**Hand-over note: tape-guided waiter robot with two trays**

A family-restaurant group can't fill its waiting jobs and wants something children will remember. It asks for a wheeled waiter in the shape of a standing woman in uniform, which carries food on two trays from kitchen to table. Expect 200 a year. Price matters: this belongs at the cheap end of the market.

**Route.** The floors are level tile, often wet, with joints and dips up to 3 mm deep. It follows magnetic tape 30 to 50 mm wide and reads 13.56 MHz cards laid at the tables. It must turn about on the spot in a 1,200 mm aisle, be no wider than 650 mm and no taller than 1,750 mm.

**Load.** Each tray carries 5 kg and takes a 200 mm plate beside a 100 mm glass. Seated guests reach both, so the rims lie between 700 and 1,100 mm above the floor. Trays come off for washing without tools.

**Duty.** It travels at 0.6 m/s or more and works an 8-hour shift on one charge, at 24 V and a mean draw of 50 W. Worn batteries are changed without taking the body apart.

**People.** Staff enter the table at its back, it speaks to the guests, and a guest sends it home with a touch. An emergency stop halts it, loaded, within 0.3 m on dry or wet tile, and it must not start again just because the stop is released. Children will poke at the charging socket, so that must be dead when no charger is in. A 45 N push at shoulder height, from any side, loaded or empty, must not overturn it.

**Handling.** Two people lift it into a van, so 50 kg at most, empty.

## Design

## What the aisle and the push ask for

I aim at 40 kg empty. The groups add up to about 44 kg, with the mass centre some 20 mm behind the wheel axle; both are estimates. Loaded, that is 54 kg.

- **Overturning:** the trays hang far in front of a base that must stay narrow. This decides the layout.
- **Driving:** 54 kg × 0.25 m/s² is 14 N, and 2% rolling drag adds 11 N. That makes 25 N.
- **Stopping:** 0.3 m on wet tile.
- **Tray arms:** 10 kg of food and 2.5 kg of trays and frame, 123 N, about 0.33 m ahead of the shoulders.

## Choices that the base turns on

| Question | Chosen | Rejected, and why |
|---|---|---|
| Steering | Two driven wheels on the body's axis | Turning about a rear axle at the back castors sweeps a 1,410 mm circle; the aisle is 1,200 |
| Other supports | Four castors, a hexagon with the drive wheels | One castor in front and one behind, equally far out: about 42 N overturns the empty robot |
| Drive wheel mounting | Sprung arm | A rigid wheel hangs free over a 3 mm dip |
| Arm's pivot | Behind the axle | Ahead of it, braking unloads the tyre and the wet stop grows to about 0.33 m |
| Battery | Two 12 V, 22 Ah lead-acid blocks | Lithium saves some 9 kg behind the axle, and the forward push falls to about 35 N; it also costs more |
| Tray load | Steel arms and mast | Formed shells creep and vary in wall thickness |

The castors pivot at x ±87, y ±204, with 17 mm of trail. Swivelled inward, the front pair touches the floor 187 mm ahead of the axle.

- Forward, both trays full: (432 N × 207 mm − 49 N × 134 − 49 N × 160) / 1,293 mm = 58 N.
- Backward, empty: 432 × 167 / 1,293 = 56 N.
- Diagonally backward, empty, over a wheel and a castor swivelled inward: 432 × 156 / 1,293 = 52 N.

## Keeping the tyres on the tile

Each wheel, 125 × 32 mm, hangs on a bent 4 mm steel arm that pivots 100 mm behind the axle and 100 mm up. The spring gives 1.2 N/mm × 30.5 mm = 37 N. Its lever of 168 mm against 100 makes that 61 N at the tyre, and the drive unit's own weight brings it to about 87 N. The arm droops 2°, which lets the wheel drop 3.5 mm. At ride height it meets a hard buffer, so the wheels help to hold the body upright.

With the pivot at this height and distance, wet tile (friction 0.3) passes 87 × 0.3 / 1.3 = 20 N per wheel when driving and 87 × 0.3 / 0.7 = 37 N when braking.

**Motor.** A 24 V, 25 W gear motor gives 1.47 N m, or 23.5 N at the tyre. Starting takes 12.5 N per wheel, so both motor and wet tyre suffice. Cruising at 0.67 m/s needs 102 rpm of its 150.

**Axle and bearings.** The tread's middle lies in the plane of the outer of two 6001 bearings, so the gearhead carries no wheel load. An Oldham coupling rated at 9 N m takes the 4.4 N m peak and up to 1 mm of offset between the shafts.

**Stopping.** When the drives lose power, a relay closes each motor through 1 ohm. At cruise speed that brakes with about 125 N in all and fades with speed: 54 × 0.67² / 125 = 0.19 m on dry tile. On wet tile the tyres cap it at 74 N, which gives about 0.22 m. Neither sum counts the loaded robot's nod on its front castors, which unloads the tyres. Both must be reworked with it, and a larger resistor chosen if glasses would topple.

## Carrying trays through a hollow figure

The load runs from the bearers through hangers and steel arm cores into a shoulder bar and a mast.

- **Arm core, 25 × 2 tube:** if one arm took everything, 41 N m / 770 mm³ = 53 MPa, against a yield of 235.
- **Mast, 40 × 40 × 1.5:** trays and a 45 N push give 78 N m at its foot; / 2,860 mm³ = 27 MPa.
- **Shoulder:** two M6 screws and two dowels 22.6 mm apart. In the arm's plate one dowel has a slot pointing at the other, so their spacing may vary without letting the arm turn.

Slots in the hangers take up the scatter of the welded arms. A slotted stay ties mast to waist and is tightened when the sleeves stand true. Hooks under each tray slide back under the bearers and click. A forward pull, estimated at 40 N, frees it.

## Shells at 200 a year

Injection tools for a skirt 890 mm high don't pay at this volume, and laminate takes long handwork. I form ABS sheet and split skirt, torso and head into front and back halves that leave the tool freely. A formed wall's free side strays, so ribs and discs stand 0.8 mm off it in gap-filling adhesive and touch only at short lands.

| Pieces | Material | Process |
|---|---|---|
| Body shells, hatch, bolero, belt, sleeves, trays | ABS | vacuum formed, routed; all but the trays painted |
| Ribs, lugs, bridges, discs, tray hooks | ABS | laser cut; the 20 mm lugs routed |
| Ear caps, neck spigot | ABS | turned |
| Visor | acrylic | formed, routed |
| Chassis, wheel ties, swing arms, supports, cradle | steel S235 | laser cut, bent where needed; powder or zinc |
| Mast, arm cores with their plates and bars | steel S235 | sawn, bent or cut, then welded |
| Bearers | steel S235 | sawn, tapped |
| Hangers, decks, face bracket | aluminium 5052-H32 | laser cut, bent where needed |
| Shoulder bar; pillars, bearing housings | aluminium 6061-T6 | sawn; turned |
| Axles, pivot pins | steel C45 | turned, ground |
| Sensor carrier | acetal | laser cut |

Motors, wheels, castors, batteries, relays, sensors and screen are bought.

## Power, signals and the stop

Power wiring of 1.5 mm² stays in the base; drives and logic are fed through a 15 A fuse and a breaker. One 18-core loom climbs the mast to a hub board behind the screen, where head, back and arms plug in; the power switch has two leads of its own. The arm cords run inside the core tubes.

The stop button breaks the coil circuit of the drive and brake relays. That circuit holds itself, so after a stop someone must free the mushroom and press the belly button. A blocking diode keeps battery voltage, but for a slight leakage, off the charging socket, and its third pin is left unconnected. A sensing input there could only notice the plug by keeping a small voltage on the pin, and the socket wouldn't be quite dead. Instead a reed switch sits behind the skirt, 20 mm beside the socket's middle. A collar on the charger's plug holds the switch's magnet against the skirt in front of it, so the controller notices the plug even without mains.

## Building it, and getting back in

The chassis takes castors, drive units, sensors and battery cradle, then two decks and the mast. Skirt front and torso are lowered over the mast as one body. The shoulder bar slides in through an armhole; arms, head, hangers and trays follow. The skirt's back goes on after them, with four M5 and eight M4 screws. The batteries slide in through a rear hatch held by four M4 screws.

## Check against the brief

| Target | Verdict |
|---|---|
| Turn in 1,200 mm | Met: the tray corners sweep 1,030 |
| Width 650, height 1,750 | Met: 561 over the seam screws' heads, and 1,560 |
| 5 kg per tray | Met in arm and mast, by the sums above; hangers and joints to be tested |
| Plate and glass | Met: the smaller tray's flat floor is about 352 × 228 |
| Rims at 700 to 1,100 | Met: 780 and 1,000 |
| Trays off without tools | Met; pull to be tested |
| 0.6 m/s | Met: 0.67 |
| 3 mm dips | Met for the drive wheels: 3.5 of droop. Open for the castors: starting against a square 3 mm edge takes 0.54 of their load, more than wet tyres give; castors of 100 mm would still take 0.36, too much when loaded, so edges that prove that steep must be bevelled or filled |
| 8 h at 50 W | Met on paper when new: 400 Wh of 528, or some 475 at this rate of draw. Missed at 80% of that, 380, when lead-acid counts as worn: it takes larger blocks or earlier renewal; draw to be tested |
| Stop in 0.3 m, no self-restart | 0.19 dry, 0.22 wet, both without the nod, so to be reworked and tested; restart met |
| Dead charging socket | Not shown yet: the diode blocks the plus pin and the third is unconnected, but leakage can lift an open pin's voltage. A bleed resistor across the socket, which the model lacks, must be sized; the reed switch and the socket's voltage to be tested |
| Batteries without dismantling | Met: a 77 × 167 block passes the hatch's 200 × 272 opening |
| Table entry, speech, guest's touch | Met: rear screen, loudspeakers, touch switches on the hangers |
| Tape and cards | Sensors fitted; reading to be tested |
| 45 N push | Unproven: 52 N at worst, 47 if it weighs only 40 kg, but on a rigid base and an estimated mass centre. The give of chassis and swing arms has to be worked out and the chassis stiffened to suit; to be tested |
| 50 kg | Met by estimate: 44, which leaves 6 for the rollers and stiffener below and any larger batteries; to be weighed |
| Cheap end | Not costed; prices at 200 a year are needed before release |

**Weak spots.** Some 250 N on the front rim of a loaded tray tips it, so nobody may lean there. Guests and children will, so safety against leaning is missed. Before release the chassis must get two anti-tip rollers, clear of the dips, 300 mm apart and 340 mm ahead of the axle, which leaves toes some 130 mm under the trays. On a rigid base, tipping it then takes (432 N × 360 mm + 49 × 19 − 49 × 7) / 140 mm = 1,100 N, less what the rollers' gap lets it lean. But this base isn't rigid: between the drive units the chassis is a neck of 3 mm sheet, 40 mm wide, helped by the two wheel ties. Every 10 mm that the rollers give, gap included, turns the robot 10 / 153 = 3.7° about its front castors and brings the upper rim 65 mm further forward. A stiffener past the drive units, the rollers' arms, their sag under a leaning guest and their weight have to be worked out, and the result tested; the model doesn't have the rollers. The robot has no holding brake and would creep on a ramp. The hem clears the floor by 26 mm, so sills and cable covers are out. About three fifths of the empty weight rests on the castors, which limits the push on wet tile to 40 N.

design.py (build123d, millimetres) builds the pieces and their assembly, and ends with product, the parts list, where each made piece names the folder of its shop programs. Its other words: bodies: what moves as one, the first standing still; joins: how the copies of a body hold; joints: a tree, each at 0 in the pose drawn; stops: copies that meet at the end of a range; rolls: how it runs on the floor; springs: their two ends; cables: drawn only; order: each copy with the way it comes from, and how far; show: about six seconds of the product at work; along: threaded on before the wire is fixed; carries: the load of its use; yearly: how many are made in a year; spec: the ratings, loads, sizes and flows of such a product; drives: what moves each axis; tools: tool points with their payload. Part 1 of 4:

FILE: design.py
"""Tape-guided waiter robot with two trays. Its front is -y, its left +x, the floor z = 0."""
import math
from functools import cache, partial
from itertools import accumulate

from build123d import *


# ---------------------------------------------------------------- shells
SKIRT_WALL, WALL, TRIM_WALL, PANEL_WALL, VISOR_WALL = 3, 3, 2.5, 2, 2  # the mean of each formed wall
BOND, SEAM = 0.2, 0.09  # play over a rib; each shell stops this far short of a butt seam
FILL = 0.8  # line of gap-filling polyurethane round ribs, lugs and discs: a formed shell's inside strays by that much
RIB_LAND, SHORT_LAND = 24, 14  # lands on their edges locate them and set that line, and are pared where the wall runs thick
# Bolero and belt are formed over raised tools and the body in hollow ones, so both faces of their bond come from a tool
VISOR_TAPE = 1.5  # foam glazing tape takes up the stray of the head's inside
FRONT, BACK = -1, 1
HEM_Z, WAIST_Z, NECK_Z = 26, 920, 1322
ARMHOLE_X, EAR_X, EAR_Z = 151, 106, 1450
SLEEVE_GAP = 1.5  # the crease between torso and sleeve, open so that the arms can spring under load
BACK_Y, BACK_WALL = 88, 2.7  # the flat of the back, which carries screen and buttons
# Rows: z, half width, depth in front, depth behind, fullness in front, fullness behind
SKIRT_ROWS = [(5, 264, 264, 264, 2, 2), (40, 275, 275, 275, 2, 2), (80, 279, 279, 279, 2, 2), (140, 277, 277, 277, 2, 2),
              (280, 264, 262, 262, 2, 2), (420, 239, 232, 232, 2, 2), (560, 208, 195, 195, 2, 2), (700, 168, 150, 150, 2, 2),
              (800, 137, 117, 117, 2.1, 2.1), (870, 114, 95, 95, 2.2, 2.2), (920, 105, 86, 86, 2.2, 2.2), (945, 105, 86, 86, 2.2, 2.2)]
TORSO_ROWS = [(905, 105, 86, 86, 2.2, 2.2), (920, 105, 86, 86, 2.2, 2.2), (950, 110, 88, 87, 2.2, 2.3), (985, 120, 94, 92, 2.2, 2.5),
              (1020, 129, 101, 97, 2.2, 2.7), (1070, 140, 113, 103, 2.2, 2.8), (1130, 151, 129, 107, 2.2, 2.8), (1170, 157, 132, 108, 2.2, 2.8),
              (1210, 159, 118, 105, 2.2, 2.8), (1245, 156, 93, 94, 2.2, 2.7), (1266, 146, 73, 78, 2.2, 2.5), (1278, 128, 61, 67, 2.2, 2.3),
              (1286, 95, 53, 58, 2.1, 2.1), (1290, 66, 49, 52, 2, 2), (1297, 50, 46, 46, 2, 2), (1308, 44, 44, 44, 2, 2),
              (1320, 44, 44, 44, 2, 2), (1334, 44, 44, 44, 2, 2)]
HEAD_ROWS = [(1310, 44, 44, 44, 2, 2), (1320, 44, 44, 44, 2, 2), (1329, 47, 47, 47, 2, 2), (1337, 57, 61, 56, 2, 2), (1352, 78, 88, 76, 2.1, 2),
             (1380, 97, 108, 96, 2.2, 2), (1415, 106, 114, 108, 2.2, 2), (1450, 111, 116, 113, 2.2, 2), (1487, 105, 111, 108, 2.2, 2),
             (1520, 89, 94, 92, 2.2, 2), (1545, 62, 65, 64, 2.1, 2), (1557, 30, 32, 32, 2, 2), (1560, 4, 4, 4, 2, 2)]
# Sleeve rows: x, half height, half depth, fullness
SLEEVE_Z, SLEEVE_HEM, SLEEVE_SLANT = 1165, (245, 1178), 25
SLEEVE_ROWS = [(140, 108, 49.5, 2.5), (165, 106, 48, 2.5), (188, 101, 46, 2.5), (207, 87, 43, 2.4), (222, 66, 37, 2.3), (235, 42, 29, 2.2),
               (244, 20, 16, 2), (247, 4, 4, 2)]
ARM_X, TOE_IN, ARM_TOP_Z, ELBOW_Z = 206, 10, 1184, 977
UPPER_ARM_ROWS = [(966, 31), (1000, 31.5), (1050, 33), (1090, 33.5), (1140, 33.5), (1194, 31)]  # z, radius
# Forearm rows along its middle line: y, z, half width, half height, turn of the section from level
FOREARM_ROWS = [(0, 1012, 31, 31, 0), (0, 982, 31, 31, 10), (-4, 956, 31, 34, 30), (-22, 937, 31, 35, 54), (-56, 931, 30, 31, 78),
                (-105, 934, 29, 29, 92), (-170, 940, 27, 25, 94), (-235, 945, 25, 21, 92), (-280, 947, 31, 23, 92), (-325, 949, 39, 27, 92),
                (-365, 951, 37, 26, 92), (-390, 953, 26, 18, 92), (-402, 954, 12, 9, 92), (-404, 954, 4, 4, 92)]
PALM_Z, PALM_Y = 965, -268  # the hand is open on top, under the tray
# Outlines seen from the front, as chains of arcs through x, z points
BOLERO_EDGE = [(64, 1305), (29, 1238), (19, 1180), (33, 1088), (52, 1044), (83, 1006), (135, 975)]
BOLERO_Z, BOLERO_NOTCH = (984, 1293), (192, 1226, 16)  # notch round the back panel: width, top, radius
BOLERO_ARMHOLE = (1152, 88)  # z and diameter of the cut that takes the thin edge off the back's armholes
BELT_UPPER = [(0, 822), (22, 826), (40, 838), (70, 874), (100, 922)]
BELT_LOWER = [(0, 784), (36, 791), (66, 811), (96, 848), (128, 902)]
BELT_Z = (879, 914)
VISOR_TOP, VISOR_FOOT = ((91, 1460), 1471), ((85, 1386), 1372)  # corner, and z at the middle
VISOR_CORNER, VISOR_LAP = 4.5, 4
EAR_TIERS, EAR_SPIGOT, EAR_BORE, EAR_DRILL = ((38, 32, 12), (26, 22, 21)), (59.6, 6), (28.2, 18), 20  # tier: radius at root and crest, height
EAR_HOLE, EAR_VENTS = 60, (3.5, 6)  # in the head; vent hole and its circle's radius
GRILLE_Z, GRILLE_HOLE, GRILLE_RINGS = 988, 2.5, ((0, 1), (9, 5), (17, 10))
BELLY_Z, SONAR_Z, SONAR_PITCH, SONAR_HOLE, PANEL_HOLE, SOCKET_HOLE = 868, 169, 26, 16.5, 22.5, 16.5
HATCH, HATCH_OPENING = (244, 310, 210, 20), (200, 272, 208, 15)  # width, height, z of the middle, radius
HATCH_SCREWS, CHARGE_Z = (111, (100, 320)), 400
SCREEN, SCREEN_WINDOW, SCREEN_SCREWS, SCREEN_Z = (182, 122, 4), (162, 102, 5), (172, 112), 1158  # 7 inch panel
STOP_AT, POWER_AT = (-25, 1046), (42, 1046)  # x, z
NECK_SCREW_Z, NECK_SCREW_TURNS = 1314, (55, 125)
SKIRT_SCREW_Z, SKIRT_SCREW_TURNS = 91, (38, 57, 123, 142)  # the skirt's back unscrews from outside
# Ribs behind the covers that unscrew: thickness, width, turns of their edge about the plane's origin (from, to, step), turns of their screws and of further lands
SEAM_LUG, SEAM_LUG_Z, SEAM_LUG_R = (12, 16, (-18, 18, 6), (13,), (-13,)), 840, 90
SPINE, SPINE_FOOT = (12, 16, (-66, 114, 6), (35, -35), (104,)), (44, 24)
FORMER, FORMER_AT, FORMER_CORD = (10, 0, (-30, 210, 10), (-20,), ()), (185, 1212), (25, 8)  # the cord's y and hole
PAD, INSERT_DEPTH = (16, 6), 10
# Trays: length, width, corner radius, y of the middle, z of the rim, depth, flare of the wall
UPPER_TRAY, LOWER_TRAY = (446, 304, 26, -321, 1000, 21, 28), (390, 266, 36, -347, 780, 16, 35)
TRAY_WALL, TRAY_RIM, TRAY_BEND = 2.6, 9, 3

# ---------------------------------------------------------------- tray frame
HANGER_T, HANGER_X, HANGER_W, HANGER_SLANT, HANGER_BAND = 3, 196, 62, 20, 20
HANGER_TOP, HANGER_FOOT = (973, 120, (-424, -232)), (755, 162, (-412, -254))  # outer z, inner x, span in y
BEARER, BEARER_SCREW_X = (380, 12, 6), (180, 128)  # the inner holes serve where the forearm lies under the outer ones
BEARER_Y = ((-385, -246), (-396, -284))
# Four hooks under each tray slide back under its bearers and click; pulled forward with some 40 N, the tray lifts off for washing.
# They stand between the hangers' flanges, with room for the tray to grow when it is hot
HOOK, HOOK_PAD, HOOK_ROOT, HOOK_STOP = (12, 4), (24, 3), 20, (4, 3)  # width, thickness of the finger; length and front height of the bonded pad; the stop's length and height
HOOK_NOSE, HOOK_RAMP, HOOK_PLAY, HOOK_SIDE_PLAY = 0.8, 30, 0.3, 1
HANGER_PLAY = 5  # slots take up the scatter of the welded arms: across at the hands, fore and aft at the bearers
TOUCH, TOUCH_AT, TOUCH_SCREWS = (86, 24), (-300, 918), 60  # 86 x 86 wall-box switch, screws 60 apart
GRIP_HOLE, GRIP_AT = (8, 7.3), ((-6, 4), (-20, 4))  # strain relief bushings: hole and its flats; back from and up the strap's middle, for the arm's cord and the sensor's
CORD_TIE, CORD_TIE_AT, CORD_TIE_HOLE = (2.5, 1), (177, -371), 3  # holds the arm's cord under the flange, clear of the palm's edge: width, thickness
IR, IR_AT, IR_SCREWS = (36, 18, 14), (162, -413), 24

# ---------------------------------------------------------------- skeleton
MAST, MAST_WALL, MAST_FOOT, MAST_BOLTS, MAST_CAP, CAP_BOLT_X = 40, 1.5, (104, 5), 80, (88, 40, 8), 33
STAY, STAY_SCREW_Z, STAY_PLAY = (90, 36, 3, 74, 844), (884, 858), 8  # ties mast and waist: width at the flange and at the mast, thickness, rear y, lowest z
RIVET_NUT = (9, 13, 1.5, 14, 6.5)  # M6: hole, head, its thickness, shank, thread
SHOULDER_Z, SHOULDER_BAR, SHOULDER_BOLTS, SHOULDER_DOWELS = 1215, 30, ((-8, -8), (8, 8)), ((8, -8), (-8, 8))
DOWEL, DOWEL_HOLES = (6, 20), (5.98, 6.02)  # ISO 2338 m6: tight in the bar, sliding in the plate
DOWEL_SLOT = (7, 6.04, 135)  # the plate takes the upper dowel in a slot that points at the lower one, so their distance is free: length, width, turn
SHOULDER_PLATE, CORE_NOTCH = (34, 6, (1150, 1233)), 15  # the arm core nests in the notch and butts its end
CORE_D, CORE_WALL, CORE_BEND, CORE_TOP_Z, CORE_Z, CORE_END_Y = 25, 2, 50, 1192, 942.5, -362
TRAY_BAR, TRAY_BAR_Y, TRAY_BAR_SCREWS = (12, 80, 15), -318, 52
DISC_T, DISC_Z, WRIST_DISC_Y, ELBOW_SLOT_Y = 6, (1090, 1134), -170, -5
FLANGE_T, FLANGE_CIRCLE, FLANGE_SLOT = 8, 130, (110, 52)
RIB_T, RIB_W, RIB_Z, TORSO_RIB_Z, SHOULDER_RIB_X = 10, 14, (100, 815), (935, 1115), (68, 136)
LUG, LUG_R, LUG_TURNS, LUG_HOLE = (56, 230, 20), 246, (220, 270, 320), 8.5  # width, inner radius, thickness
FOOT_LUG, FOOT_LUG_BOLTS, SEAM_SCREW_Y = (84, 236), 60, 20  # at the foot of each seam: width, inner x
BRIDGE, BRIDGE_Z = (12, 56, 27, 205), (340, 590)  # along each seam: thickness, width, depth, radius of its face
SKIRT_BRACKET, BRACKET_PLAY = (20, 2, 30), 6  # width, thickness, height
NECK_BORE, HEAD_BORE, NECK_BORE_DEPTH, NECK_PLAY = 82.5, 85, 22, 0.4  # both seats are routed after forming, whatever the wall has come to
SPIGOT_D, COLLAR_D = NECK_BORE - NECK_PLAY, HEAD_BORE - NECK_PLAY  # the collar sits in the head, and stands on the neck's rim
SPIGOT_Z, SPIGOT_WALL, SPIGOT_HOLE = (1306, 1334), 9, 22
FACE_BOARD, FACE_Z, FACE_HOLES, FACE_STANDOFF = (124, 50), 1424, (24, 38), 25
FACE_BRACKET, FACE_BRACKET_Y, FACE_FOOT_SCREWS = (48, 1.5), (-36, -12), (15, -20)

# ---------------------------------------------------------------- base
CHASSIS_R, CHASSIS_Z, CHASSIS_T = 263, 70, 3
CHASSIS_TOP = CHASSIS_Z + CHASSIS_T
CHASSIS_BREAK = 0.3  # chamfer on both faces, round the rim and the windows, where hands and cords meet the cut edge
DRIVE_WINDOW = ((20, 112, 38), (106, 182, 50), (178, 270, 70))  # x from, x to, half length in y; open at the rim, where the wheel goes on
WHEEL_TIE, WHEEL_TIE_EDGE, WHEEL_TIE_SCREWS = 4, ((240, 22), (223, 22), (223, 72), (206, 121)), ((234, 84), (220, 110))  # thickness; x, y
READER_WINDOW = (70, 66, -177)
# The castors stand as far out as they can swivel inside the hem, and make a hexagon with the drive wheels, which stand on their buffers.
CASTOR_AT, CASTOR_STUD = (87, 204), (6, 15)  # flush clinch studs, so that the rear pair can stand under the batteries
CASTOR_HOLES, CASTOR_PLATE, CASTOR_D, CASTOR_W, CASTOR_TRAIL = 48, (60, 2), 50, 20, 17
WHEEL_D, WHEEL_W, WHEEL_X, HUB_END_X = 125, 32, 200, 228
AXLE_Z = WHEEL_D / 2
SWING_T, SWING_BEND, SWING_X, SWING_TOP_Z, SWING_DROOP = 4, 5, (145, 200), 132, 2  # the wheel drops 3.5 into a dip
HOUSING_X = SWING_X[0] + SWING_T
# The pivot lies behind the axle, so that braking presses the tyre down
PIVOT, PIVOT_D, PIVOT_EAR, BUSH, END_PLAY = (100, 100), 10, 14, (12, 7, 18, 1), 0.4  # bush: outside, length, flange, flange thickness
SUPPORT_W, SUPPORT_BOLTS = 40, 24
GEARHEAD, GEAR_OFFSET, GEAR_CIRCLE, GEAR_PILOT, GEAR_SHAFT = (80, 32), 15, 94, (34, 2), (10, 25)  # 80 mm spur gearhead
MOTOR, ENCODER = (60, 75), (40, 13)
HOUSING_FLANGE, HOUSING_CIRCLE, HOUSING_D, HOUSING_BORE, HOUSING_END_X = (64, 8), 52, 40, 25, 207.5
BEARING, BEARING_RACES, BEARING_X, CIRCLIP_GROOVE = (12, 28, 8), (17.1, 17.7), 188, (29.4, 1.3)  # 6001; DIN 472 groove
AXLE_X, AXLE_COLLAR = (171, 227), (16, 4)
COUPLING, COUPLING_DISC, COUPLING_TONGUE, COUPLING_PLAY = (25, 10), (14, 9.6), (6, 3.5), 0.2  # Oldham: hub's diameter and length; disc's bore and thickness
COUPLING_ROOM = (28, 185)  # in the housing: bore, x of its end
KEY_IN, KEY_OUT = (3, 10, 177.5, 1.8), (4, 16, 216, 2.5)  # DIN 6885: width, length, x, depth in the shaft
# 1.2 N/mm, 87 N under each wheel: each tyre drives with 32 N on dry tile and 20 on wet, and brakes with 37 on wet; the controller cruises at 0.67 m/s and ramps at 0.25 m/s2.
SPRING_AT, SPRING_D, SPRING_WIRE, SPRING_FITTED, SPRING_FREE, SPRING_COILS = (167, -68), 20, 1.6, 47.5, 78, 9
POST, GUIDE_BOLT, SPRING_WASHER = (18, 49), (10, 60), (10.5, 30, 2.5)  # rings: bore, outside, height
BUFFER = (9.7, 15, SPRING_FITTED)  # it touches the arm at ride height, so the wheel can drop but hardly rise
WHEEL_WASHER, LARGE_WASHER, CORE_BUSH, FACE_GROMMET = (5.3, 16, 3), (6.4, 18, 1.6), (11, 8, 19, 1.5), (16, 12, 19)  # bush: bore, length, its nose
TONGUE, TONGUE_SLOT = (155, 181, -84), (14, 11)  # the arm's top runs on under the spring: x from, x to, y of its end
SWING_PLATE, SWING_LUG_Y = (44, 34), 68  # half length and lower edge of the motor plate; front edge of the outer lug, behind the tyre
BATTERY, BATTERY_Y, BATTERY_GAP = (77, 181, 167), 58, 5.5  # 12 V 22 Ah block
CRADLE_T, CRADLE_WALL, CRADLE_SCREW, ROD_AT, ROD_L, BATTERY_BAR = 2, 14, (0, 105), (0, 185), 200, (120, 30, 8)  # the rod stands behind the decks, at the hatch
PILLAR_AT, PILLAR_D, PILLAR_L, STUD_L = (95, 130), 16, 190, 25
MID_DECK, TOP_DECK, DECK_LIP = (290, 320, 2), (232, 300, 4), 26
MID_DECK_Z = CHASSIS_TOP + PILLAR_L
TOP_DECK_Z = MID_DECK_Z + MID_DECK[2] + PILLAR_L
MID_TOP, TOP_TOP = MID_DECK_Z + MID_DECK[2], TOP_DECK_Z + TOP_DECK[2]
GROMMET, SMALL_GROMMET = (25, 19, 31), (20, 15, 22)  # hole, bore, flange; the small one's flange is wider as sold
MID_GROMMETS, TOP_GROMMETS = ((0, -20), (0, -64)), ((78, 20), (-78, 20), (84, 84))
CARRIER, CARRIER_Y, CARRIER_POSTS, CARRIER_DROP = (76, 130, 5), -165, (28, (-133, -221)), 20
TAPE_SENSOR, TAPE_Y, READER, SENSOR_SCREW_X = (150, 25, 18), -112, (60, 50, 12), 22
# Units on the decks: length, width, height of the case, and where they stand
DRIVER, CONVERTER, RELAY, FUSE, BREAKER, VOICE = (76, 56, 26), (58, 40, 20), (34, 30, 36), (44, 20, 18), (34, 20, 26), (70, 44, 16)
DRIVER_AT, CONVERTER_AT, RELAY_AT, FUSE_AT, BREAKER_AT, VOICE_AT = (88, -60), (92, 60), (0, -112), (-38, 135), (38, 135), (0, -105)
BRANCH_FUSE_AT, BLOCK, BLOCK_AT = (38, 100), (56, 22, 10), (0, 25)
BRAKE_RELAY, RESISTOR, DIODE = (60, 28, 36), (28, 16, 14), (24, 16, 14)
BRAKE_RELAY_AT, RESISTOR_AT, DIODE_AT = (0, 62), (92, 4), (-104, 98)
HUB, HUB_Z, HUB_HOLES, HUB_STANDOFF = (96, 64), 1150, (24, 52), 6  # the hub board faces the screen's window
TIE, TIE_Z, LOOM = (4.8, 1.2), (650, 840, 1040), 8  # cable ties round mast and loom: width, thickness
UNIT_EAR, UNIT_TERMINAL = (12, 2), (10, 10)
CONTROLLER, CONTROLLER_Y, CONTROLLER_HOLES, CONTROLLER_STANDOFF, BOARD_T = (130, 80), 102, (120, 70), 12, 1.6
# JST sockets: x, y of the middle, series, pins; the shrouded VH takes the leads of 0.5 mm2. No two on a board are alike, but for those of the three loudspeakers.
PLUGS = {"power": (-48, -31, "VH", 2), "right driver": (-33, -31, "XH", 4), "right encoder": (-18, -31, "PH", 4), "left encoder": (-4, -31, "PH", 5),
         "left driver": (13, -31, "XH", 5), "relay": (28, -31, "XH", 3), "sense": (45, -31, "VH", 3), "tape": (-43, 31, "XH", 6), "reader": (-25, 31, "PH", 6),
         "sonar": (-8, 31, "PH", 7), "voice": (13, 31, "XH", 7), "loom": (38, 31, "PHD", 18)}
HUB_PLUGS = {"loom": (0, -12, "PHD", 18), "screen": (0, 8, "XH", 4), "face": (0, 24, "PH", 5), "left arm": (-34, 8, "XH", 5), "right arm": (34, 8, "XH", 6),
             "stop": (28, -22, "XH", 2), "button": (38, -10, "PH", 4), "chest": (-40, -12, "PH", 2), "left ear": (-26, 24, "PH", 2), "right ear": (26, 24, "PH", 2)}
FACE_PLUG = (0, -2)
VH_PITCH, VH_PEG, VH_PEG_AT = 3.96, 1.45, (-1.5, 3.4)  # JST VH: the shroud's locating peg, from pin 1
INSERT = {4: (5, 6), 6: (7, 8)}  # heat-set inserts, drawn at the size of the hole that their sheet gives: hole, length
CLEARANCE = {3: 3.4, 4: 4.5, 5: 5.5, 6: 6.6, 8: 9}
CLINCH = {4: (5.4, 7.9, 2), 5: (6.4, 8.7, 2), 6: (8.7, 11, 4)}  # shank, body, height
STANDOFF_D, COUNTERSINK = 4.2, 11.2  # countersink for M5, ISO 10642
SPEAKER, EAR_SPEAKER, GASKET = (50, 16, 25), (28, 5, 14), (50, 40, 5)  # speaker: diameter, height, magnet
DISH, JUG, DISH_AT, JUG_AT = (208, 110, 42), (74, 56, 112), (-9, -338), (-32, -338)  # diameters at rim and foot, height


# ================================================================ lofted bodies
def smooth(rows, count):
    """count rows at even steps on natural cubic splines through the given ones."""
    steps = [math.dist(a[:3], b[:3]) for a, b in zip(rows, rows[1:])]
    run, columns = [0, *accumulate(steps)], []
    for v in zip(*rows):
        bend, column = [0.0] * len(v), []
        for _ in range(40):
            for i in range(1, len(v) - 1):
                g, h = steps[i - 1], steps[i]
                bend[i] = (6 * ((v[i + 1] - v[i]) / h - (v[i] - v[i - 1]) / g) - g * bend[i - 1] - h * bend[i + 1]) / (2 * (g + h))
        for k in range(count):
            s = run[-1] * k / (count - 1)
            i = min(sum(r <= s for r in run), len(steps)) - 1
            t = (s - run[i]) / steps[i]
            column.append((1 - t) * v[i] + t * v[i + 1] - steps[i] ** 2 / 6 * t * (1 - t) * ((2 - t) * bend[i] + (1 + t) * bend[i + 1]))
        columns.append(column)
    return list(zip(*columns))


def oval(half, depth, full=2, start=90, count=22):
    """Points round a section, anticlockwise; fullness 2 is an ellipse, 3 a rounded square."""
    turns = [math.radians(start + 360 * k / count) for k in range(count)]
    radii = [(abs(math.cos(t)) ** full + abs(math.sin(t)) ** full) ** (-1 / full) for t in turns]
    return [(half * r * math.cos(t), depth * r * math.sin(t)) for r, t in zip(radii, turns)]


def skin(rings, out=0):
    """A smooth solid lofted through rings of points, each moved out along the surface's normal; a chord closes it on the side that is trimmed away."""
    sections = []
    for i, ring in enumerate(rings):
        below, above, n = rings[max(i - 1, 0)], rings[min(i + 1, len(rings) - 1)], len(ring)
        rounds = [8 * (ring[(k + 1) % n] - ring[k - 1]) - (ring[(k + 2) % n] - ring[k - 2]) for k in range(n)]
        points = [p + way.cross(b - a).normalized() * out for p, way, a, b in zip(ring, rounds, below, above)]
        if i in (0, len(rings) - 1):  # the ends stay flat
            way = (ring[n // 4] - ring[0]).cross(ring[n // 2] - ring[0]).normalized()
            level = sum(p.dot(way) for p in points) / n
            points = [p + way * (level - p.dot(way)) for p in points]
        bow = Edge.make_spline(points[2:-1], parameters=list(range(n - 3)))
        sections.append(Wire([bow, Edge.make_line(points[-2], points[2])]))
    return Solid.make_loft(sections)


def upright(rows, count, side):
    """Rings for the front or back half. A full section's middle lies a little past the seam, which gives the half its draft."""
    rings = []
    for z, half, depth, full in smooth([(r[0], r[1], r[2 + (side == BACK)], r[4 + (side == BACK)]) for r in rows], count):
        lean = max(0.22 * (full - 2), 0)
        wide = half / (1 - (lean / (1 + lean)) ** full) ** (1 / full)
        rings.append([Vector(x, y - side * lean * depth, z) for x, y in oval(wide, depth * (1 + lean), full, -90 * side)])
    return rings


def room(x=(-600, 600), y=(-600, 600), z=(-100, 1700)):
    """The box between those limits."""
    x, y, z = sorted(x), sorted(y), sorted(z)
    return Solid.make_box(x[1] - x[0], y[1] - y[0], z[1] - z[0], Plane(origin=(x[0], y[0], z[0])))


@cache
def skirt_body(side, out=0):
    return skin(upright(SKIRT_ROWS, 24, side), out)


@cache
def torso_body(side, out=0):
    body = skin(upright(TORSO_ROWS, 48, side), out)
    return body & room(y=(-300, BACK_Y + max(out, -BACK_WALL))) if side == BACK else body


@cache
def head_body(side, out=0):
    return skin(upright(HEAD_ROWS, 40, side), out)


@cache
def sleeve_body(out=0):
    rows = smooth(SLEEVE_ROWS, 16)
    return skin([[Vector(x, y, SLEEVE_Z + z) for y, z in oval(deep, high, full, -90, 26)] for x, high, deep, full in rows], out)


@cache
def forearm_body(out=0):
    rings = []
    for y, z, wide, high, turn in smooth(FOREARM_ROWS, 44):
        across = Vector(0, math.cos(math.radians(turn)), -math.sin(math.radians(turn)))
        rings.append([Vector(x, y, z) - across * v for x, v in oval(wide, high, 2, 180, 18)])
    return skin(rings, out)


@cache
def upper_arm_body(out=0):
    with BuildPart() as body:
        with BuildSketch(Plane.YZ):
            with BuildLine():
                flank = Spline(*[(r + out, z) for z, r in UPPER_ARM_ROWS])
                Polyline(flank @ 0, (0, UPPER_ARM_ROWS[0][0]), (0, UPPER_ARM_ROWS[-1][0]), flank @ 1)
            make_face()
        revolve(axis=Axis.Z)
    return body.part


def hit(body, start, way):
    """Where a ray from outside meets a body, as a plane whose z points outward and whose y points up."""
    found = body.find_intersection_points(Axis(start, way))
    point, normal = min(found, key=lambda pair: (pair[0] - Vector(start)).length)
    normal = normal if normal.dot(Vector(way)) < 0 else -normal
    return Plane(point, Vector(0, 0, 1).cross(normal), normal)


@cache
def seat(body, side, x, z):
    """The spot at x, z on the front or back of a shell."""
    return hit(body(side), (x, side * 400, z), (0, -side, 0))


def sonar_seats():
    middle = seat(skirt_body, FRONT, 0, SONAR_Z)
    return [middle.shift_origin(middle.from_local_coords((0, way * SONAR_PITCH / 2))) for way in (1, -1)]


def grille_seats():
    middle = seat(torso_body, FRONT, 0, GRILLE_Z)
    spots = [Vector(0, r).rotate(Axis.Z, 360 * k / n) for r, n in GRILLE_RINGS for k in range(n)]
    return [Plane(middle.from_local_coords(spot), middle.x_dir, middle.z_dir) for spot in spots]


def hatch_seats():
    return [seat(skirt_body, BACK, way * HATCH_SCREWS[0], z) for z in HATCH_SCREWS[1] for way in (1, -1)]


def back_seat(x, z):
    return Plane((x, BACK_Y, z), (-1, 0, 0), (0, 1, 0))


def screen_seats():
    return [back_seat(p.position.X, SCREEN_Z + p.position.Y) for p in GridLocations(*SCREEN_SCREWS, 2, 2).local_locations]


@cache
def neck_seats():
    ways = [Vector(1, 0, 0).rotate(Axis.Z, turn) for turn in NECK_SCREW_TURNS]
    points = [hit(torso_body(BACK), way * 80 + Vector(0, 0, NECK_SCREW_Z), -way).origin for way in ways]
    return [Plane(point, Vector(0, 0, 1).cross(way), way) for point, way in zip(points, ways)]


@cache
def skirt_seats():
    ways = [Vector(1, 0, 0).rotate(Axis.Z, turn) for turn in SKIRT_SCREW_TURNS]
    return [Plane(hit(skirt_body(BACK), way * 400 + Vector(0, 0, SKIRT_SCREW_Z), -way).origin, Vector(0, 0, 1).cross(way), way) for way in ways]


def rib_hit(body, plane, turn, aside=0):
    """Where a shell lies at that turn from a plane's x."""
    way = plane.x_dir.rotate(Axis((0, 0, 0), plane.z_dir), turn)
    return hit(body(BACK if way.Y > 0 else FRONT), plane.offset(aside).origin + way * 300, -way)


def rib_seats(body, plane, sizes):
    """Seats on a shell for the screws that go into the edge of a rib in that plane."""
    spots = [rib_hit(body, plane, turn) for turn in sizes[3]]
    return [Plane(spot.origin, plane.z_dir, spot.z_dir - plane.z_dir * spot.z_dir.dot(plane.z_dir)) for spot in spots]


@cache
def seam_plane(side, z=SEAM_LUG_Z, depth=SEAM_LUG_R):
    """Square to the skirt at its left (1) or right (-1) seam, with its origin that deep under the skin."""
    spot = hit(skirt_body(FRONT), (400, -SEAM, z), (-1, 0, 0))
    out = Vector(side * spot.z_dir.X, 0, spot.z_dir.Z).normalized()
    return Plane(Vector(side * spot.origin.X, 0, z) - out * depth, out, out.cross(Vector(0, 1, 0)))


@cache
def bridge_plane(side, z):
    """The place of a seam bridge: its origin is the centre of its face, which lies on the skirt's inside."""
    thick, width, _, radius = BRIDGE
    plane = seam_plane(1, z, radius)
    edges = [Vector(math.sqrt(radius ** 2 - y ** 2), y, aside) for y in (-RIB_T / 2, -width / 2) for aside in (-thick / 2, thick / 2)]
    sink = max(p.X - plane.to_local_coords(hit(skirt_body(FRONT, -SKIRT_WALL), plane.from_local_coords(p + Vector(20, 0, 0)), -plane.x_dir).origin).X for p in edges)
    return seam_plane(side, z, radius + sink + BOND / 2)


def foot_plane(side):
    return Plane((0, 0, CHASSIS_TOP + WHEEL_TIE + LUG[2] / 2), (side, 0, 0), (0, 0, side))


def insert_spot(radius):
    """Where a seam screw's insert sits in a round face about the origin."""
    way = Vector(math.sqrt(radius ** 2 - SEAM_SCREW_Y ** 2), SEAM_SCREW_Y).normalized()
    return Plane(way * radius, (0, 0, 1), way)


@cache
def foot_radius():
    return skirt_inside(*(foot_plane(1).origin.Z + k * LUG[2] / 2 for k in (-1, 0, 1))) - BOND / 2


def low_seam_inserts():
    """The inserts of both foot lugs, then of the four bridges."""
    places = [(foot_plane(side), foot_radius()) for side in (1, -1)] + [(bridge_plane(side, z), BRIDGE[3]) for z in BRIDGE_Z for side in (1, -1)]
    return [Plane(Location(plane) * Location(insert_spot(radius))) for plane, radius in places]


@cache
def low_seam_seats():
    return [Plane(hit(skirt_body(BACK), spot.offset(20).origin, -spot.z_dir).origin, spot.x_dir, spot.z_dir) for spot in low_seam_inserts()]


def former_plane(side):
    return Plane((side * FORMER_AT[0], 0, FORMER_AT[1]), (0, 1, 0), (1, 0, 0))


SPINE_PLANE = Plane((0, 0, EAR_Z), (0, 1, 0), (1, 0, 0))


@cache
def seam_seats():
    return [spot for side in (1, -1) for spot in rib_seats(skirt_body, seam_plane(side), SEAM_LUG)]


@cache
def head_seats():
    return rib_seats(head_body, SPINE_PLANE, SPINE)


@cache
def sleeve_seat(side):
    """On the back of the left (1) or right (-1) sleeve; both are drawn along +x."""
    spot = rib_seats(lambda _: sleeve_body(), former_plane(1), FORMER)[0]
    (x, y, z), (_, v, w) = spot.origin, spot.z_dir
    return Plane((x, side * y, z), (1, 0, 0), (0, side * v, w))


def shell_holes(name):
    """The drilled holes of a shell: seat and diameter."""
    return {"skirt front": lambda: [(seat(skirt_body, FRONT, 0, BELLY_Z), PANEL_HOLE), *((s, SONAR_HOLE) for s in sonar_seats())],
            "skirt back": lambda: [(seat(skirt_body, BACK, 0, CHARGE_Z), SOCKET_HOLE), *((s, CLEARANCE[4]) for s in hatch_seats() + seam_seats() + low_seam_seats()),
                                   *((s, CLEARANCE[5]) for s in skirt_seats())],
            "hatch": lambda: [(s.offset(TRIM_WALL), CLEARANCE[4]) for s in hatch_seats()],
            "head back": lambda: [(s, CLEARANCE[4]) for s in head_seats()],
            "left sleeve": lambda: [(sleeve_seat(1), CLEARANCE[4])], "right sleeve": lambda: [(sleeve_seat(-1), CLEARANCE[4])],
            "torso front": lambda: [(s, GRILLE_HOLE) for s in grille_seats()],
            "torso back": lambda: [*((back_seat(*at), PANEL_HOLE) for at in (STOP_AT, POWER_AT)),
                                   *((s, CLEARANCE[4]) for s in screen_seats() + neck_seats())]}[name]()


def pierce(name):
    add([spot * Solid.make_cylinder(d / 2, 14, Plane.XY.offset(-8)) for spot, d in shell_holes(name)], mode=Mode.SUBTRACT)


# ================================================================ outlines that the router cuts
def arcs(points):
    """A chain of arcs, each through three points."""
    for k in range(0, len(points) - 2, 2):
        ThreePointArc(*points[k:k + 3])


def both_sides(points):
    return [(-x, z) for x, z in points[:0:-1]] + points


def window(width, height, z, radius):
    with BuildSketch() as outline:
        with Locations((0, z)):
            RectangleRounded(width, height, radius)
    return outline.sketch


def side_hole(z, d):
    with BuildSketch() as outline:
        with Locations((0, z)):
            Circle(d / 2)
    return outline.sketch


def bolero_outline(side):
    edge = [(side * x, z) for x, z in BOLERO_EDGE]
    with BuildSketch() as outline:
        with BuildLine():
            arcs(edge)
            Polyline(edge[-1], (side * 200, edge[-1][1]), (side * 200, edge[0][1]), edge[0])
        make_face()
    return outline.sketch


def bolero_notch():
    width, top, radius = BOLERO_NOTCH
    return window(width, 2 * (top - BOLERO_Z[0]), BOLERO_Z[0], radius)


def screen_window():
    return window(*SCREEN_WINDOW[:2], SCREEN_Z, SCREEN_WINDOW[2])


def belt_outline():
    with BuildSketch() as outline:
        with BuildLine():
            for edge in (BELT_UPPER, BELT_LOWER):
                arcs([(-edge[2][0], edge[2][1]), edge[0], edge[2]])
                for side in (1, -1):
                    arcs([(side * x, z) for x, z in edge[2:]])
            for side in (1, -1):
                Polyline(*[(side * x, z) for x, z in (BELT_UPPER[-1], (BELT_LOWER[-1][0], BELT_UPPER[-1][1]), BELT_LOWER[-1])])
        make_face()
    return outline.sketch


def visor_outline(lap=0):
    ((top_x, top_z), crown), ((foot_x, foot_z), chin) = VISOR_TOP, VISOR_FOOT
    with BuildSketch() as outline:
        with BuildLine():
            arcs(both_sides([(0, crown + lap), (top_x + lap, top_z + lap)]))
            arcs(both_sides([(0, chin - lap), (foot_x + lap, foot_z - lap)]))
            for side in (1, -1):
                Line((side * (top_x + lap), top_z + lap), (side * (foot_x + lap), foot_z - lap))
        make_face()
        fillet(outline.vertices(), VISOR_CORNER + lap)
    return outline.sketch


def palm_outline():
    with BuildSketch() as outline:
        with Locations((PALM_Y - 100, PALM_Z + 30)):
            RectangleRounded(200, 60, 8)
    return outline.sketch


def tray_outline(sizes, inset=0):
    with BuildSketch() as outline:
        RectangleRounded(sizes[0] - 2 * inset, sizes[1] - 2 * inset, sizes[2] - inset)
    return outline.sketch


def through(outline, mode, plane=Plane.XZ):
    """Cuts the part that is being built along an outline, right through."""
    add(Solid.extrude(plane.offset(-400) * outline.face(), plane.z_dir * 800), mode=mode)


def hollow(outer, inner, limits):
    """Starts a shell: what lies between two bodies, within a box."""
    box = limits.bounding_box()
    add(outer & room(*((low + SEAM, high - SEAM) for low, high in zip(box.min, box.max))))
    add(inner, mode=Mode.SUBTRACT)


# ================================================================ shells
def make_skirt_front():
    with BuildPart() as part:
        hollow(skirt_body(FRONT), skirt_body(FRONT, -SKIRT_WALL), room(y=(0, -300), z=(HEM_Z, WAIST_Z)))
        pierce("skirt front")
    return part.part


def make_skirt_back():
    with BuildPart() as part:
        hollow(skirt_body(BACK), skirt_body(BACK, -SKIRT_WALL), room(y=(0, 300), z=(HEM_Z, WAIST_Z)))
        through(window(*HATCH_OPENING), Mode.SUBTRACT)
        pierce("skirt back")
    return part.part


def make_hatch():
    with BuildPart() as part:
        hollow(skirt_body(BACK, TRIM_WALL), skirt_body(BACK), room(y=(150, 300), z=(HEM_Z, 400)))
        through(window(*HATCH), Mode.INTERSECT)
        pierce("hatch")
    return part.part


def make_belt_front():
    with BuildPart() as part:
        hollow(skirt_body(FRONT, BOND + PANEL_WALL), skirt_body(FRONT, BOND), room(y=(0, -300), z=(700, BELT_Z[1])))
        through(belt_outline(), Mode.INTERSECT)
    return part.part


def make_belt_back():
    with BuildPart() as part:
        hollow(skirt_body(BACK, BOND + PANEL_WALL), skirt_body(BACK, BOND), room(y=(0, 300), z=BELT_Z))
    return part.part


def make_torso_front():
    with BuildPart() as part:
        hollow(torso_body(FRONT), torso_body(FRONT, -WALL), room((-ARMHOLE_X, ARMHOLE_X), (0, -300), (WAIST_Z, NECK_Z)))
        bore(Plane.XY.offset(NECK_Z), [(0, 0)], NECK_BORE, NECK_BORE_DEPTH)
        pierce("torso front")
    return part.part


def make_torso_back():
    with BuildPart() as part:
        hollow(torso_body(BACK), torso_body(BACK, -WALL), room((-ARMHOLE_X, ARMHOLE_X), (0, 300), (WAIST_Z, NECK_Z)))
        through(screen_window(), Mode.SUBTRACT)
        bore(Plane.XY.offset(NECK_Z), [(0, 0)], NECK_BORE, NECK_BORE_DEPTH)
        pierce("torso back")
    return part.part


@cache
def make_bolero_left():
    with BuildPart() as part:
        hollow(torso_body(FRONT, BOND + PANEL_WALL), torso_body(FRONT, BOND), room((0, ARMHOLE_X), (0, -300), BOLERO_Z))
        through(bolero_outline(1), Mode.INTERSECT)
    return part.part


def make_bolero_right():
    return mirror(make_bolero_left(), Plane.YZ)


def make_bolero_back():
    with BuildPart() as part:
        hollow(torso_body(BACK, BOND + PANEL_WALL), torso_body(BACK, BOND), room((-ARMHOLE_X, ARMHOLE_X), (0, 300), BOLERO_Z))
        through(bolero_notch(), Mode.SUBTRACT)
        through(side_hole(*BOLERO_ARMHOLE), Mode.SUBTRACT, Plane.YZ)
    return part.part


def make_head_front():
    with BuildPart() as part:
        hollow(head_body(FRONT), head_body(FRONT, -WALL), room((-EAR_X, EAR_X), (0, -300), (NECK_Z, 1600)))
        through(visor_outline(), Mode.SUBTRACT)
        through(side_hole(EAR_Z, EAR_HOLE), Mode.SUBTRACT, Plane.YZ)
        bore(Plane.XY.offset(NECK_Z).reverse(), [(0, 0)], HEAD_BORE, NECK_BORE_DEPTH)
    return part.part


def make_head_back():
    with BuildPart() as part:
        hollow(head_body(BACK), head_body(BACK, -WALL), room((-EAR_X, EAR_X), (0, 300), (NECK_Z, 1600)))
        through(side_hole(EAR_Z, EAR_HOLE), Mode.SUBTRACT, Plane.YZ)
        bore(Plane.XY.offset(NECK_Z).reverse(), [(0, 0)], HEAD_BORE, NECK_BORE_DEPTH)
        pierce("head back")
    return part.part


def make_visor():
    with BuildPart() as part:
        hollow(head_body(FRONT, -WALL - VISOR_TAPE), head_body(FRONT, -WALL - VISOR_TAPE - VISOR_WALL), room(y=(-5, -300), z=(1350, 1500)))
        through(visor_outline(VISOR_LAP), Mode.INTERSECT)
    return part.part


def make_visor_tape():  # laid round the window
    with BuildPart() as part:
        hollow(head_body(FRONT, -WALL), head_body(FRONT, -WALL - VISOR_TAPE), room(y=(-5, -300), z=(1350, 1500)))
        through(visor_outline(VISOR_LAP), Mode.INTERSECT)
        through(visor_outline(), Mode.SUBTRACT)
    return part.part


def sleeve(name):
    with BuildPart() as part:
        hollow(sleeve_body(), sleeve_body(-TRIM_WALL), room(x=(ARMHOLE_X + SLEEVE_GAP, 300)))
        split(bisect_by=Plane((SLEEVE_HEM[0], 0, SLEEVE_HEM[1])).rotated((0, -SLEEVE_SLANT, 0)))
        pierce(name)
    return part.part


def make_left_sleeve():
    return sleeve("left sleeve")


def make_right_sleeve():
    return sleeve("right sleeve")


def make_upper_arm_half():
    with BuildPart() as part:
        hollow(upper_arm_body(), upper_arm_body(-WALL), room(y=(0, -100), z=(ELBOW_Z, ARM_TOP_Z)))
    return part.part


@cache
def make_forearm_left_half():
    with BuildPart() as part:
        hollow(forearm_body(), forearm_body(-WALL), room(x=(0, 100), z=(800, ELBOW_Z)))
        through(palm_outline(), Mode.SUBTRACT, Plane.YZ)
    return part.part


def make_forearm_right_half():
    return mirror(make_forearm_left_half(), Plane.YZ)


def tray_body(sizes, lift=0):
    """The tray's underside as a solid, its rim at z = 0; lifted by the wall, it is the side that shows."""
    depth, flare = sizes[5] - TRAY_WALL, math.radians(sizes[6])
    inset = TRAY_RIM - TRAY_WALL + lift * math.tan(math.pi / 4 - flare / 2)
    with BuildPart() as body:
        with BuildSketch(Plane.XY.offset(lift)):
            add(tray_outline(sizes, inset))
        extrude(amount=-depth, taper=sizes[6])
        fillet(body.edges().group_by(Axis.Z)[0], TRAY_BEND + TRAY_WALL - lift)
        with BuildSketch(Plane.XY.offset(lift)):
            add(tray_outline(sizes, -2))
        extrude(amount=10)
        mouth = [e for e in body.edges().filter_by_position(Axis.Z, lift - 0.01, lift + 0.01) if tray_outline(sizes).face().is_inside(tuple(e @ 0.5)[:2])]
        fillet(mouth, TRAY_BEND + lift)
    return body.part


def make_tray(sizes):
    with BuildPart() as part:
        add(tray_body(sizes))
        add(tray_body(sizes, TRAY_WALL), mode=Mode.SUBTRACT)
        split(bisect_by=Plane.XY.offset(TRAY_WALL), keep=Keep.BOTTOM)
        through(tray_outline(sizes), Mode.INTERSECT, Plane.XY)
    return part.part


def make_upper_tray():
    return make_tray(UPPER_TRAY)


def make_lower_tray():
    return make_tray(LOWER_TRAY)


# ================================================================ pieces bonded into the shells
MIN = (Align.CENTER, Align.CENTER, Align.MIN)
MAX = (Align.CENTER, Align.CENTER, Align.MAX)


def corners(x, y):
    return [(a * x, b * y) for b in (-1, 1) for a in (-1, 1)]


def holes(points, d):
    """Round holes in the sketch that is being drawn."""
    with Locations(*points):
        Circle(d / 2, mode=Mode.SUBTRACT)


def landed(outline, spots, length):
    """Starts the sketch of a piece that is bonded in a shell: outline gives its face for a gap to the wall, which it nears only at the spots."""
    close = outline(BOND / 2)
    add([outline(FILL), *(close & Pos(spot) * Face(Wire.make_circle(length / 2)) for spot in spots)])


def mirrored_face(edge):
    """The face inside a chain of arcs and its mirror image."""
    with BuildSketch(mode=Mode.PRIVATE) as face:
        with BuildLine():
            for side in (1, -1):
                arcs([(side * p.X, p.Y) for p in edge])
        make_face()
    return face.sketch


def round_face(radius, turn):
    """A circle that starts at that turn."""
    return Rot(0, 0, turn) * Face(Wire.make_circle(radius))


def polar(radius, turn):
    return Vector(radius, 0).rotate(Axis.Z, turn)


def bore(plane, points, d, depth):
    """Round holes from a plane into the part that is being built, against the plane's z."""
    add([plane * Pos(*point) * Solid.make_cylinder(d / 2, depth, Plane.XY.offset(-depth)) for point in points], mode=Mode.SUBTRACT)


def slots(plane, points, d, play, depth, turn=0):
    """Slots for screws that are to have that much play along the plane's x, or turned from it."""
    with BuildSketch(mode=Mode.PRIVATE) as slot:
        SlotCenterToCenter(play, d, rotation=turn)
    add([plane * Pos(*point) * Solid.extrude(slot.face(), (0, 0, -depth)) for point in points], mode=Mode.SUBTRACT)


def turned(points):
    """Revolves a profile of (radius, z) about z."""
    with BuildPart(mode=Mode.PRIVATE) as part:
        with BuildSketch(Plane.XZ):
            with BuildLine():
                Polyline(*points, close=True)
            make_face()
        revolve(axis=Axis.Z)
    return part.part


def waist_flange(body, wall, z, bolt_hole):
    """A plate that follows the inside of a shell from z up, with a slot for the mast and the loom."""
    radii = {turn: min(hit(body(BACK if turn > 0 else FRONT, -wall), polar(200, turn) + Vector(0, 0, level), -polar(1, turn)).origin.dot(polar(1, turn))
                       for level in (z, z + FLANGE_T)) for turn in range(-90, 91, 10)}
    with BuildPart() as part:
        with BuildSketch(Plane.XY.offset(z)):
            landed(lambda gap: mirrored_face([polar(r - gap, turn) for turn, r in radii.items()]),
                   [polar(radii[turn], way) for turn in (-70, -30, 30, 70) for way in (turn, 180 - turn)], RIB_LAND)
            RectangleRounded(*FLANGE_SLOT, 4, mode=Mode.SUBTRACT)
            holes(flange_bolts(), bolt_hole)
        extrude(amount=FLANGE_T)
    return part.part


def flange_bolts():
    return [tuple(p.position)[:2] for p in PolarLocations(FLANGE_CIRCLE / 2, 6).local_locations]


def make_skirt_flange():
    return waist_flange(skirt_body, SKIRT_WALL, WAIST_Z - FLANGE_T, CLEARANCE[6])


def make_torso_flange():  # holes for M6 heat-set inserts
    return waist_flange(torso_body, WALL, WAIST_Z, INSERT[6][0])


def strip(outer, inner=(), foot=()):
    """The face between two chains of arcs, whose starts may be joined over a foot; without the inner one, a chord closes it."""
    with BuildSketch(mode=Mode.PRIVATE) as face:
        with BuildLine():
            arcs(outer)
            if inner:
                arcs(inner)
                Polyline(outer[0], *foot, inner[0])
            Line(outer[-1], inner[-1] if inner else outer[0])
        make_face()
    return face.sketch

def seam_backing(body, wall, first, last, way, steps):
    """A rib that lies behind the seam and laps both halves. Its edge follows the shell as seen along way from the line between two x, z points."""
    first, last, way = Vector(first), Vector(last), Vector(way)
    starts = [first + (last - first) * k / steps for k in range(steps + 1)]
    spots = [[hit(body(side, -wall), (p.X, side * RIB_T / 2, p.Y), (way.X, 0, way.Y)) for side in (FRONT, BACK)] for p in starts]
    edge = lambda gap: [p + way * max((Vector(s.origin.X, s.origin.Z) - p).length - gap / Vector(s.z_dir.X, s.z_dir.Z).dot(way) for s in two) for p, two in zip(starts, spots)]
    with BuildPart() as part:
        with BuildSketch():
            landed(lambda gap: strip(edge(gap), [p + way * RIB_W for p in edge(FILL)]), edge(0)[2::4], RIB_LAND)
        extrude(amount=RIB_T)
    return part.part


def make_seam_rib():  # bonded in the skirt's front; the back half laps it
    return seam_backing(skirt_body, SKIRT_WALL, *((400, z) for z in RIB_Z), (-1, 0), 30)


def make_torso_rib():  # bonded to both halves, under the armhole
    return seam_backing(torso_body, WALL, *((400, z) for z in TORSO_RIB_Z), (-1, 0), 12)


def make_shoulder_rib():  # bonded to both halves, between neck and armhole
    return seam_backing(torso_body, WALL, *((x, 1400) for x in SHOULDER_RIB_X), (0, -1), 8)


def skirt_inside(*levels):
    """The skirt's least inner radius at those heights."""
    return min(-hit(skirt_body(FRONT, -SKIRT_WALL), (0, -400, z), (0, 1, 0)).origin.Y for z in levels)


def make_skirt_lug():  # bonded in the skirt's front, in a jig that has the chassis's holes; screwed down through a wide hole
    (width, inner, thickness), radius = LUG, skirt_inside(CHASSIS_TOP, CHASSIS_TOP + LUG[2])
    with BuildPart() as part:
        with BuildSketch():
            landed(lambda gap: round_face(radius - gap, 180), [(radius, way * width / 2) for way in (1, -1)], RIB_LAND)
            with Locations((inner, 0)):
                RectangleRounded(100, width, 6, align=(Align.MIN, Align.CENTER), mode=Mode.INTERSECT)
            holes([(LUG_R, 0)], LUG_HOLE)
        extrude(amount=thickness)
    return part.part


def rib_blank(body, wall, plane, sizes, foot=()):
    """A flat rib about z = 0 that follows the inside of a shell in that plane. One without a width is a full plate, for a shell whose inside comes from the tool."""
    thick, width, (first, last, step), screws, lands = sizes
    reach = lambda turn: min((rib_hit(lambda side: body(side, -wall), plane, turn, aside).origin - plane.offset(aside).origin).length for aside in (-thick / 2, thick / 2))
    radii = {turn: reach(turn) for turn in range(first, last + 1, step)}
    edge = lambda gap: [polar(r - gap, turn) for turn, r in radii.items()]
    with BuildPart(mode=Mode.PRIVATE) as part:
        with BuildSketch():
            if width:
                landed(lambda gap: strip(edge(gap), edge(FILL + width), foot), [polar(reach(turn), turn) for turn in screws + lands], RIB_LAND)
            else:
                add(strip(edge(BOND / 2)))
        extrude(amount=thick / 2, both=True)
    return part.part


@cache
def rib(name):
    """A rib's blank, and the spots on its edge where its M4 heat-set inserts go."""
    foot = [(y, SPIGOT_Z[1] - EAR_Z + rise) for y, rise in ((SPINE_FOOT[0], 0), (SPINE_FOOT[1], 0), (SPINE_FOOT[1], SPINE[0]))]
    body, wall, plane, sizes, foot, seats = {"seam lug": (skirt_body, SKIRT_WALL, seam_plane(1), SEAM_LUG, (), seam_seats()[:1]),
                                             "head spine": (head_body, WALL, SPINE_PLANE, SPINE, foot, head_seats()),
                                             "sleeve former": (lambda _, out: sleeve_body(out), TRIM_WALL, former_plane(1), FORMER, (), [sleeve_seat(1)])}[name]
    blank = rib_blank(body, wall, plane, sizes, foot)
    axes = [(plane.to_local_coords(spot.origin), plane.to_local_coords(plane.origin + spot.z_dir)) for spot in seats]
    return blank, [Plane(hit(blank, start, -way).origin, (0, 0, 1), way) for start, way in axes]


def insert_holes(spots):
    r = INSERT[4][0] / 2
    add([spot * turned([(0, 1), (r, 1), (r, -INSERT_DEPTH), (0, -INSERT_DEPTH - 0.6 * r)]) for spot in spots], mode=Mode.SUBTRACT)


def drilled_rib(name):
    """Starts a rib: its blank with the holes for the inserts."""
    blank, spots = rib(name)
    add(blank)
    insert_holes(spots)


def foot_lug_bolts():
    return corners(LUG_R, FOOT_LUG_BOLTS / 2)


def make_foot_lug():  # bonded in the skirt's front with the skirt lugs, and screwed down on the wheel tie; the back half is screwed to it
    (width, inner), radius = FOOT_LUG, foot_radius()
    with BuildPart() as part:
        with BuildSketch():
            landed(lambda gap: round_face(radius + BOND / 2 - gap, 180), [(radius, way * SEAM_SCREW_Y) for way in (1, -1)], RIB_LAND)
            with Locations((inner, 0)):
                RectangleRounded(100, width, 6, align=(Align.MIN, Align.CENTER), mode=Mode.INTERSECT)
            holes([point for point in foot_lug_bolts() if point[0] > 0], LUG_HOLE)
        extrude(amount=LUG[2] / 2, both=True)
        insert_holes([insert_spot(radius)])
    return part.part


def make_seam_bridge():  # bonded in the skirt's front, astride the seam rib; the back half is screwed to it
    thick, width, depth, radius = BRIDGE
    with BuildPart() as part:
        with BuildSketch():
            add(round_face(radius, 180))
            with Locations((radius - depth, 0)):
                RectangleRounded(2 * depth, width, 6, align=(Align.MIN, Align.CENTER), mode=Mode.INTERSECT)
            with Locations((radius, 0)):
                RectangleRounded(2 * (RIB_W + 2), RIB_T + 2 * FILL, 1, mode=Mode.SUBTRACT)
        extrude(amount=thick / 2, both=True)
        insert_holes([insert_spot(radius)])
    return part.part


def make_seam_lug():  # bonded in the skirt's front; the back half is screwed to it
    with BuildPart() as part:
        drilled_rib("seam lug")
    return part.part


def make_head_spine():  # bonded under the crown and on the spigot; the head's back is screwed to it
    with BuildPart() as part:
        drilled_rib("head spine")
    return part.part


def make_sleeve_former():  # bonded to the shoulder plate, round the bar; the sleeve is screwed to it
    with BuildPart() as part:
        drilled_rib("sleeve former")
        with BuildSketch():
            with Locations((0, SHOULDER_Z - FORMER_AT[1])):
                RectangleRounded(SHOULDER_BAR + 1, SHOULDER_BAR + 1, 1)
                with Locations((FORMER_CORD[0], 0)):
                    Circle(FORMER_CORD[1] / 2)
        extrude(amount=FORMER[0], both=True, mode=Mode.SUBTRACT)
    return part.part


def make_screw_pad():  # bonded behind a shell's wall; hole for an M4 heat-set insert
    with BuildPart() as part:
        with BuildSketch():
            Circle(PAD[0] / 2)
            holes([(0, 0)], INSERT[4][0])
        extrude(amount=PAD[1])
    return part.part


def make_tray_hook():  # x runs backward from the bearer's front, y up from the tray's underside
    (width, finger), (pad, front), (stop, stop_high) = HOOK, HOOK_PAD, HOOK_STOP
    top, seat_y, ramp = -BOND / 2, -BEARER[2], HOOK_NOSE / math.tan(math.radians(HOOK_RAMP))
    low, nose = seat_y - finger, BEARER[1] + HOOK_PLAY
    with BuildPart() as part:
        with BuildSketch():
            add(rounded([(-HOOK_ROOT, top, 0), (-HOOK_ROOT - pad, top, 0), (-HOOK_ROOT - pad, -front, 1), (-HOOK_ROOT - finger, low, 4),
                         (nose + 3 * ramp + 1, low, 1), (nose + 3 * ramp + 1, seat_y - HOOK_NOSE, 0), (nose + ramp + 1, seat_y + HOOK_NOSE, 0), (nose + ramp, seat_y + HOOK_NOSE, 0),
                         (nose, seat_y, 0), (-HOOK_PLAY, seat_y, 0), (-HOOK_PLAY, seat_y + stop_high, 0), (-stop, seat_y + stop_high, 1), (-stop, seat_y, 1), (-HOOK_ROOT, seat_y, 2)]))
        extrude(amount=width / 2, both=True)
    return part.part


def core_slot(y=0):
    """The slot by which a disc slips over the arm core."""
    with Locations((0, y + 30)):
        SlotCenterToCenter(60, CORE_D + BOND, rotation=90, mode=Mode.SUBTRACT)


def round_disc(radius, slot_y=0):
    with BuildPart() as part:
        with BuildSketch():
            landed(lambda gap: round_face(radius - WALL - gap, 90), [polar(radius - WALL, turn) for turn in (0, 180, 270)], SHORT_LAND)
            core_slot(slot_y)
        extrude(amount=DISC_T)
    return part.part


def make_arm_disc():
    return round_disc(dict(UPPER_ARM_ROWS)[DISC_Z[0]])


def make_elbow_disc():  # laps the seam between upper arm and forearm
    return round_disc(UPPER_ARM_ROWS[0][1], ELBOW_SLOT_Y)


def make_wrist_disc():
    middles = [Vector(0, WRIST_DISC_Y + end * DISC_T / 2, CORE_Z) for end in (1, -1)]
    ways = {turn: polar(1, turn).rotate(Axis.X, 90) for turn in range(-90, 91, 30)}
    radii = {turn: min((hit(forearm_body(-WALL), m + way * 45, -way).origin - m).length for m in middles) for turn, way in ways.items()}
    with BuildPart() as part:
        with BuildSketch():
            landed(lambda gap: mirrored_face([polar(r - gap, turn) for turn, r in radii.items()]),
                   [polar(radii[turn], way) for turn in (-30, 30) for way in (turn, 180 - turn)], SHORT_LAND)
            core_slot()
        extrude(amount=DISC_T)
    return part.part


def make_speaker_gasket():
    with BuildPart() as part:
        with BuildSketch():
            Circle(GASKET[0] / 2)
            holes([(0, 0)], GASKET[1])
        extrude(amount=GASKET[2])
    return part.part


def ear_vents():
    return [(0, 0), *(tuple(p.position)[:2] for p in PolarLocations(EAR_VENTS[1], 6).local_locations)]


def ear_profile():
    (root, crest, step), (top_root, top_crest, top) = EAR_TIERS
    with BuildSketch() as profile:
        with BuildLine():
            Polyline((0, -EAR_SPIGOT[1]), (EAR_SPIGOT[0] / 2, -EAR_SPIGOT[1]), (EAR_SPIGOT[0] / 2, 0), (root, 0), (root, 1.5), (crest, step),
                     (top_root, step), (top_crest, top), (0, top), close=True)
        make_face()
        fillet([v for v in profile.vertices() if round(v.X) in (crest, top_crest)], 5)
    return profile.sketch


def make_ear_cap():
    top = EAR_TIERS[1][2]
    with BuildPart() as part:
        with BuildSketch(Plane.XZ):
            add(ear_profile())
        revolve(axis=Axis.Z)
        floor, r = EAR_BORE[1] - EAR_SPIGOT[1], EAR_BORE[0] / 2  # the speaker's seat
        add(turned([(0, -EAR_SPIGOT[1]), (r, -EAR_SPIGOT[1]), (r, floor), (EAR_DRILL / 2, floor), (0, floor + 0.3 * EAR_DRILL)]), mode=Mode.SUBTRACT)
        bore(Plane.XY.offset(top), ear_vents(), EAR_VENTS[0], top)
    return part.part


def face_foot_screws():
    return [(side * FACE_FOOT_SCREWS[0], FACE_FOOT_SCREWS[1]) for side in (1, -1)]


def make_neck_spigot():  # bonded in the head's front, screwed in the neck
    r, inner, high, shoulder = SPIGOT_D / 2, SPIGOT_D / 2 - SPIGOT_WALL, SPIGOT_Z[1] - SPIGOT_Z[0], NECK_Z - SPIGOT_Z[0]
    with BuildPart() as part:
        add(turned([(inner, 0), (r - 1, 0), (r, 1), (r, shoulder), (COLLAR_D / 2, shoulder), (COLLAR_D / 2, high),
                    (SPIGOT_HOLE / 2, high), (SPIGOT_HOLE / 2, high - SPIGOT_WALL), (inner, high - SPIGOT_WALL)]))
        bore(Plane.XY.offset(high), face_foot_screws(), 4, SPIGOT_WALL)  # M4
        for spot in neck_seats():
            bore(Plane(spot.z_dir * (r + 1) + Vector(0, 0, NECK_SCREW_Z - SPIGOT_Z[0]), z_dir=spot.z_dir), [(0, 0)], 4, SPIGOT_WALL + 3)  # M4
    return part.part


# ================================================================ sheet metal
def bent(points, thickness, radius):
    """The section of a bent sheet: points run along its outside, turning left by right angles."""
    points = [Vector(p) for p in points]
    ways = [(b - a).normalized() for a, b in zip(points, points[1:])]
    inward, outer = [Vector(-way.Y, way.X) for way in ways], radius + thickness
    centres = [p + (a + b) * outer for p, a, b in zip(points[1:], inward, inward[1:])]
    with BuildSketch(mode=Mode.PRIVATE) as section:
        with BuildLine():
            for r in (outer, radius):
                last = points[0] + inward[0] * (outer - r)
                for centre, a, b in zip(centres, inward, inward[1:]):
                    Line(last, centre - a * r)
                    last = centre - b * r
                    ThreePointArc(centre - a * r, centre - (a + b).normalized() * r, last)
                Line(last, points[-1] + inward[-1] * (outer - r))
            for end in (0, -1):
                Line(points[end], points[end] + inward[end] * thickness)
        make_face()
    return section.sketch


def rounded(points):
    """A face through corners (u, v, radius)."""
    with BuildSketch(mode=Mode.PRIVATE) as face:
        with BuildLine():
            Polyline(*[p[:2] for p in points], close=True)
        make_face()
        for u, v, radius in points:
            if radius:
                fillet(face.vertices().sort_by_distance((u, v, 0))[0], radius)
    return face.sketch
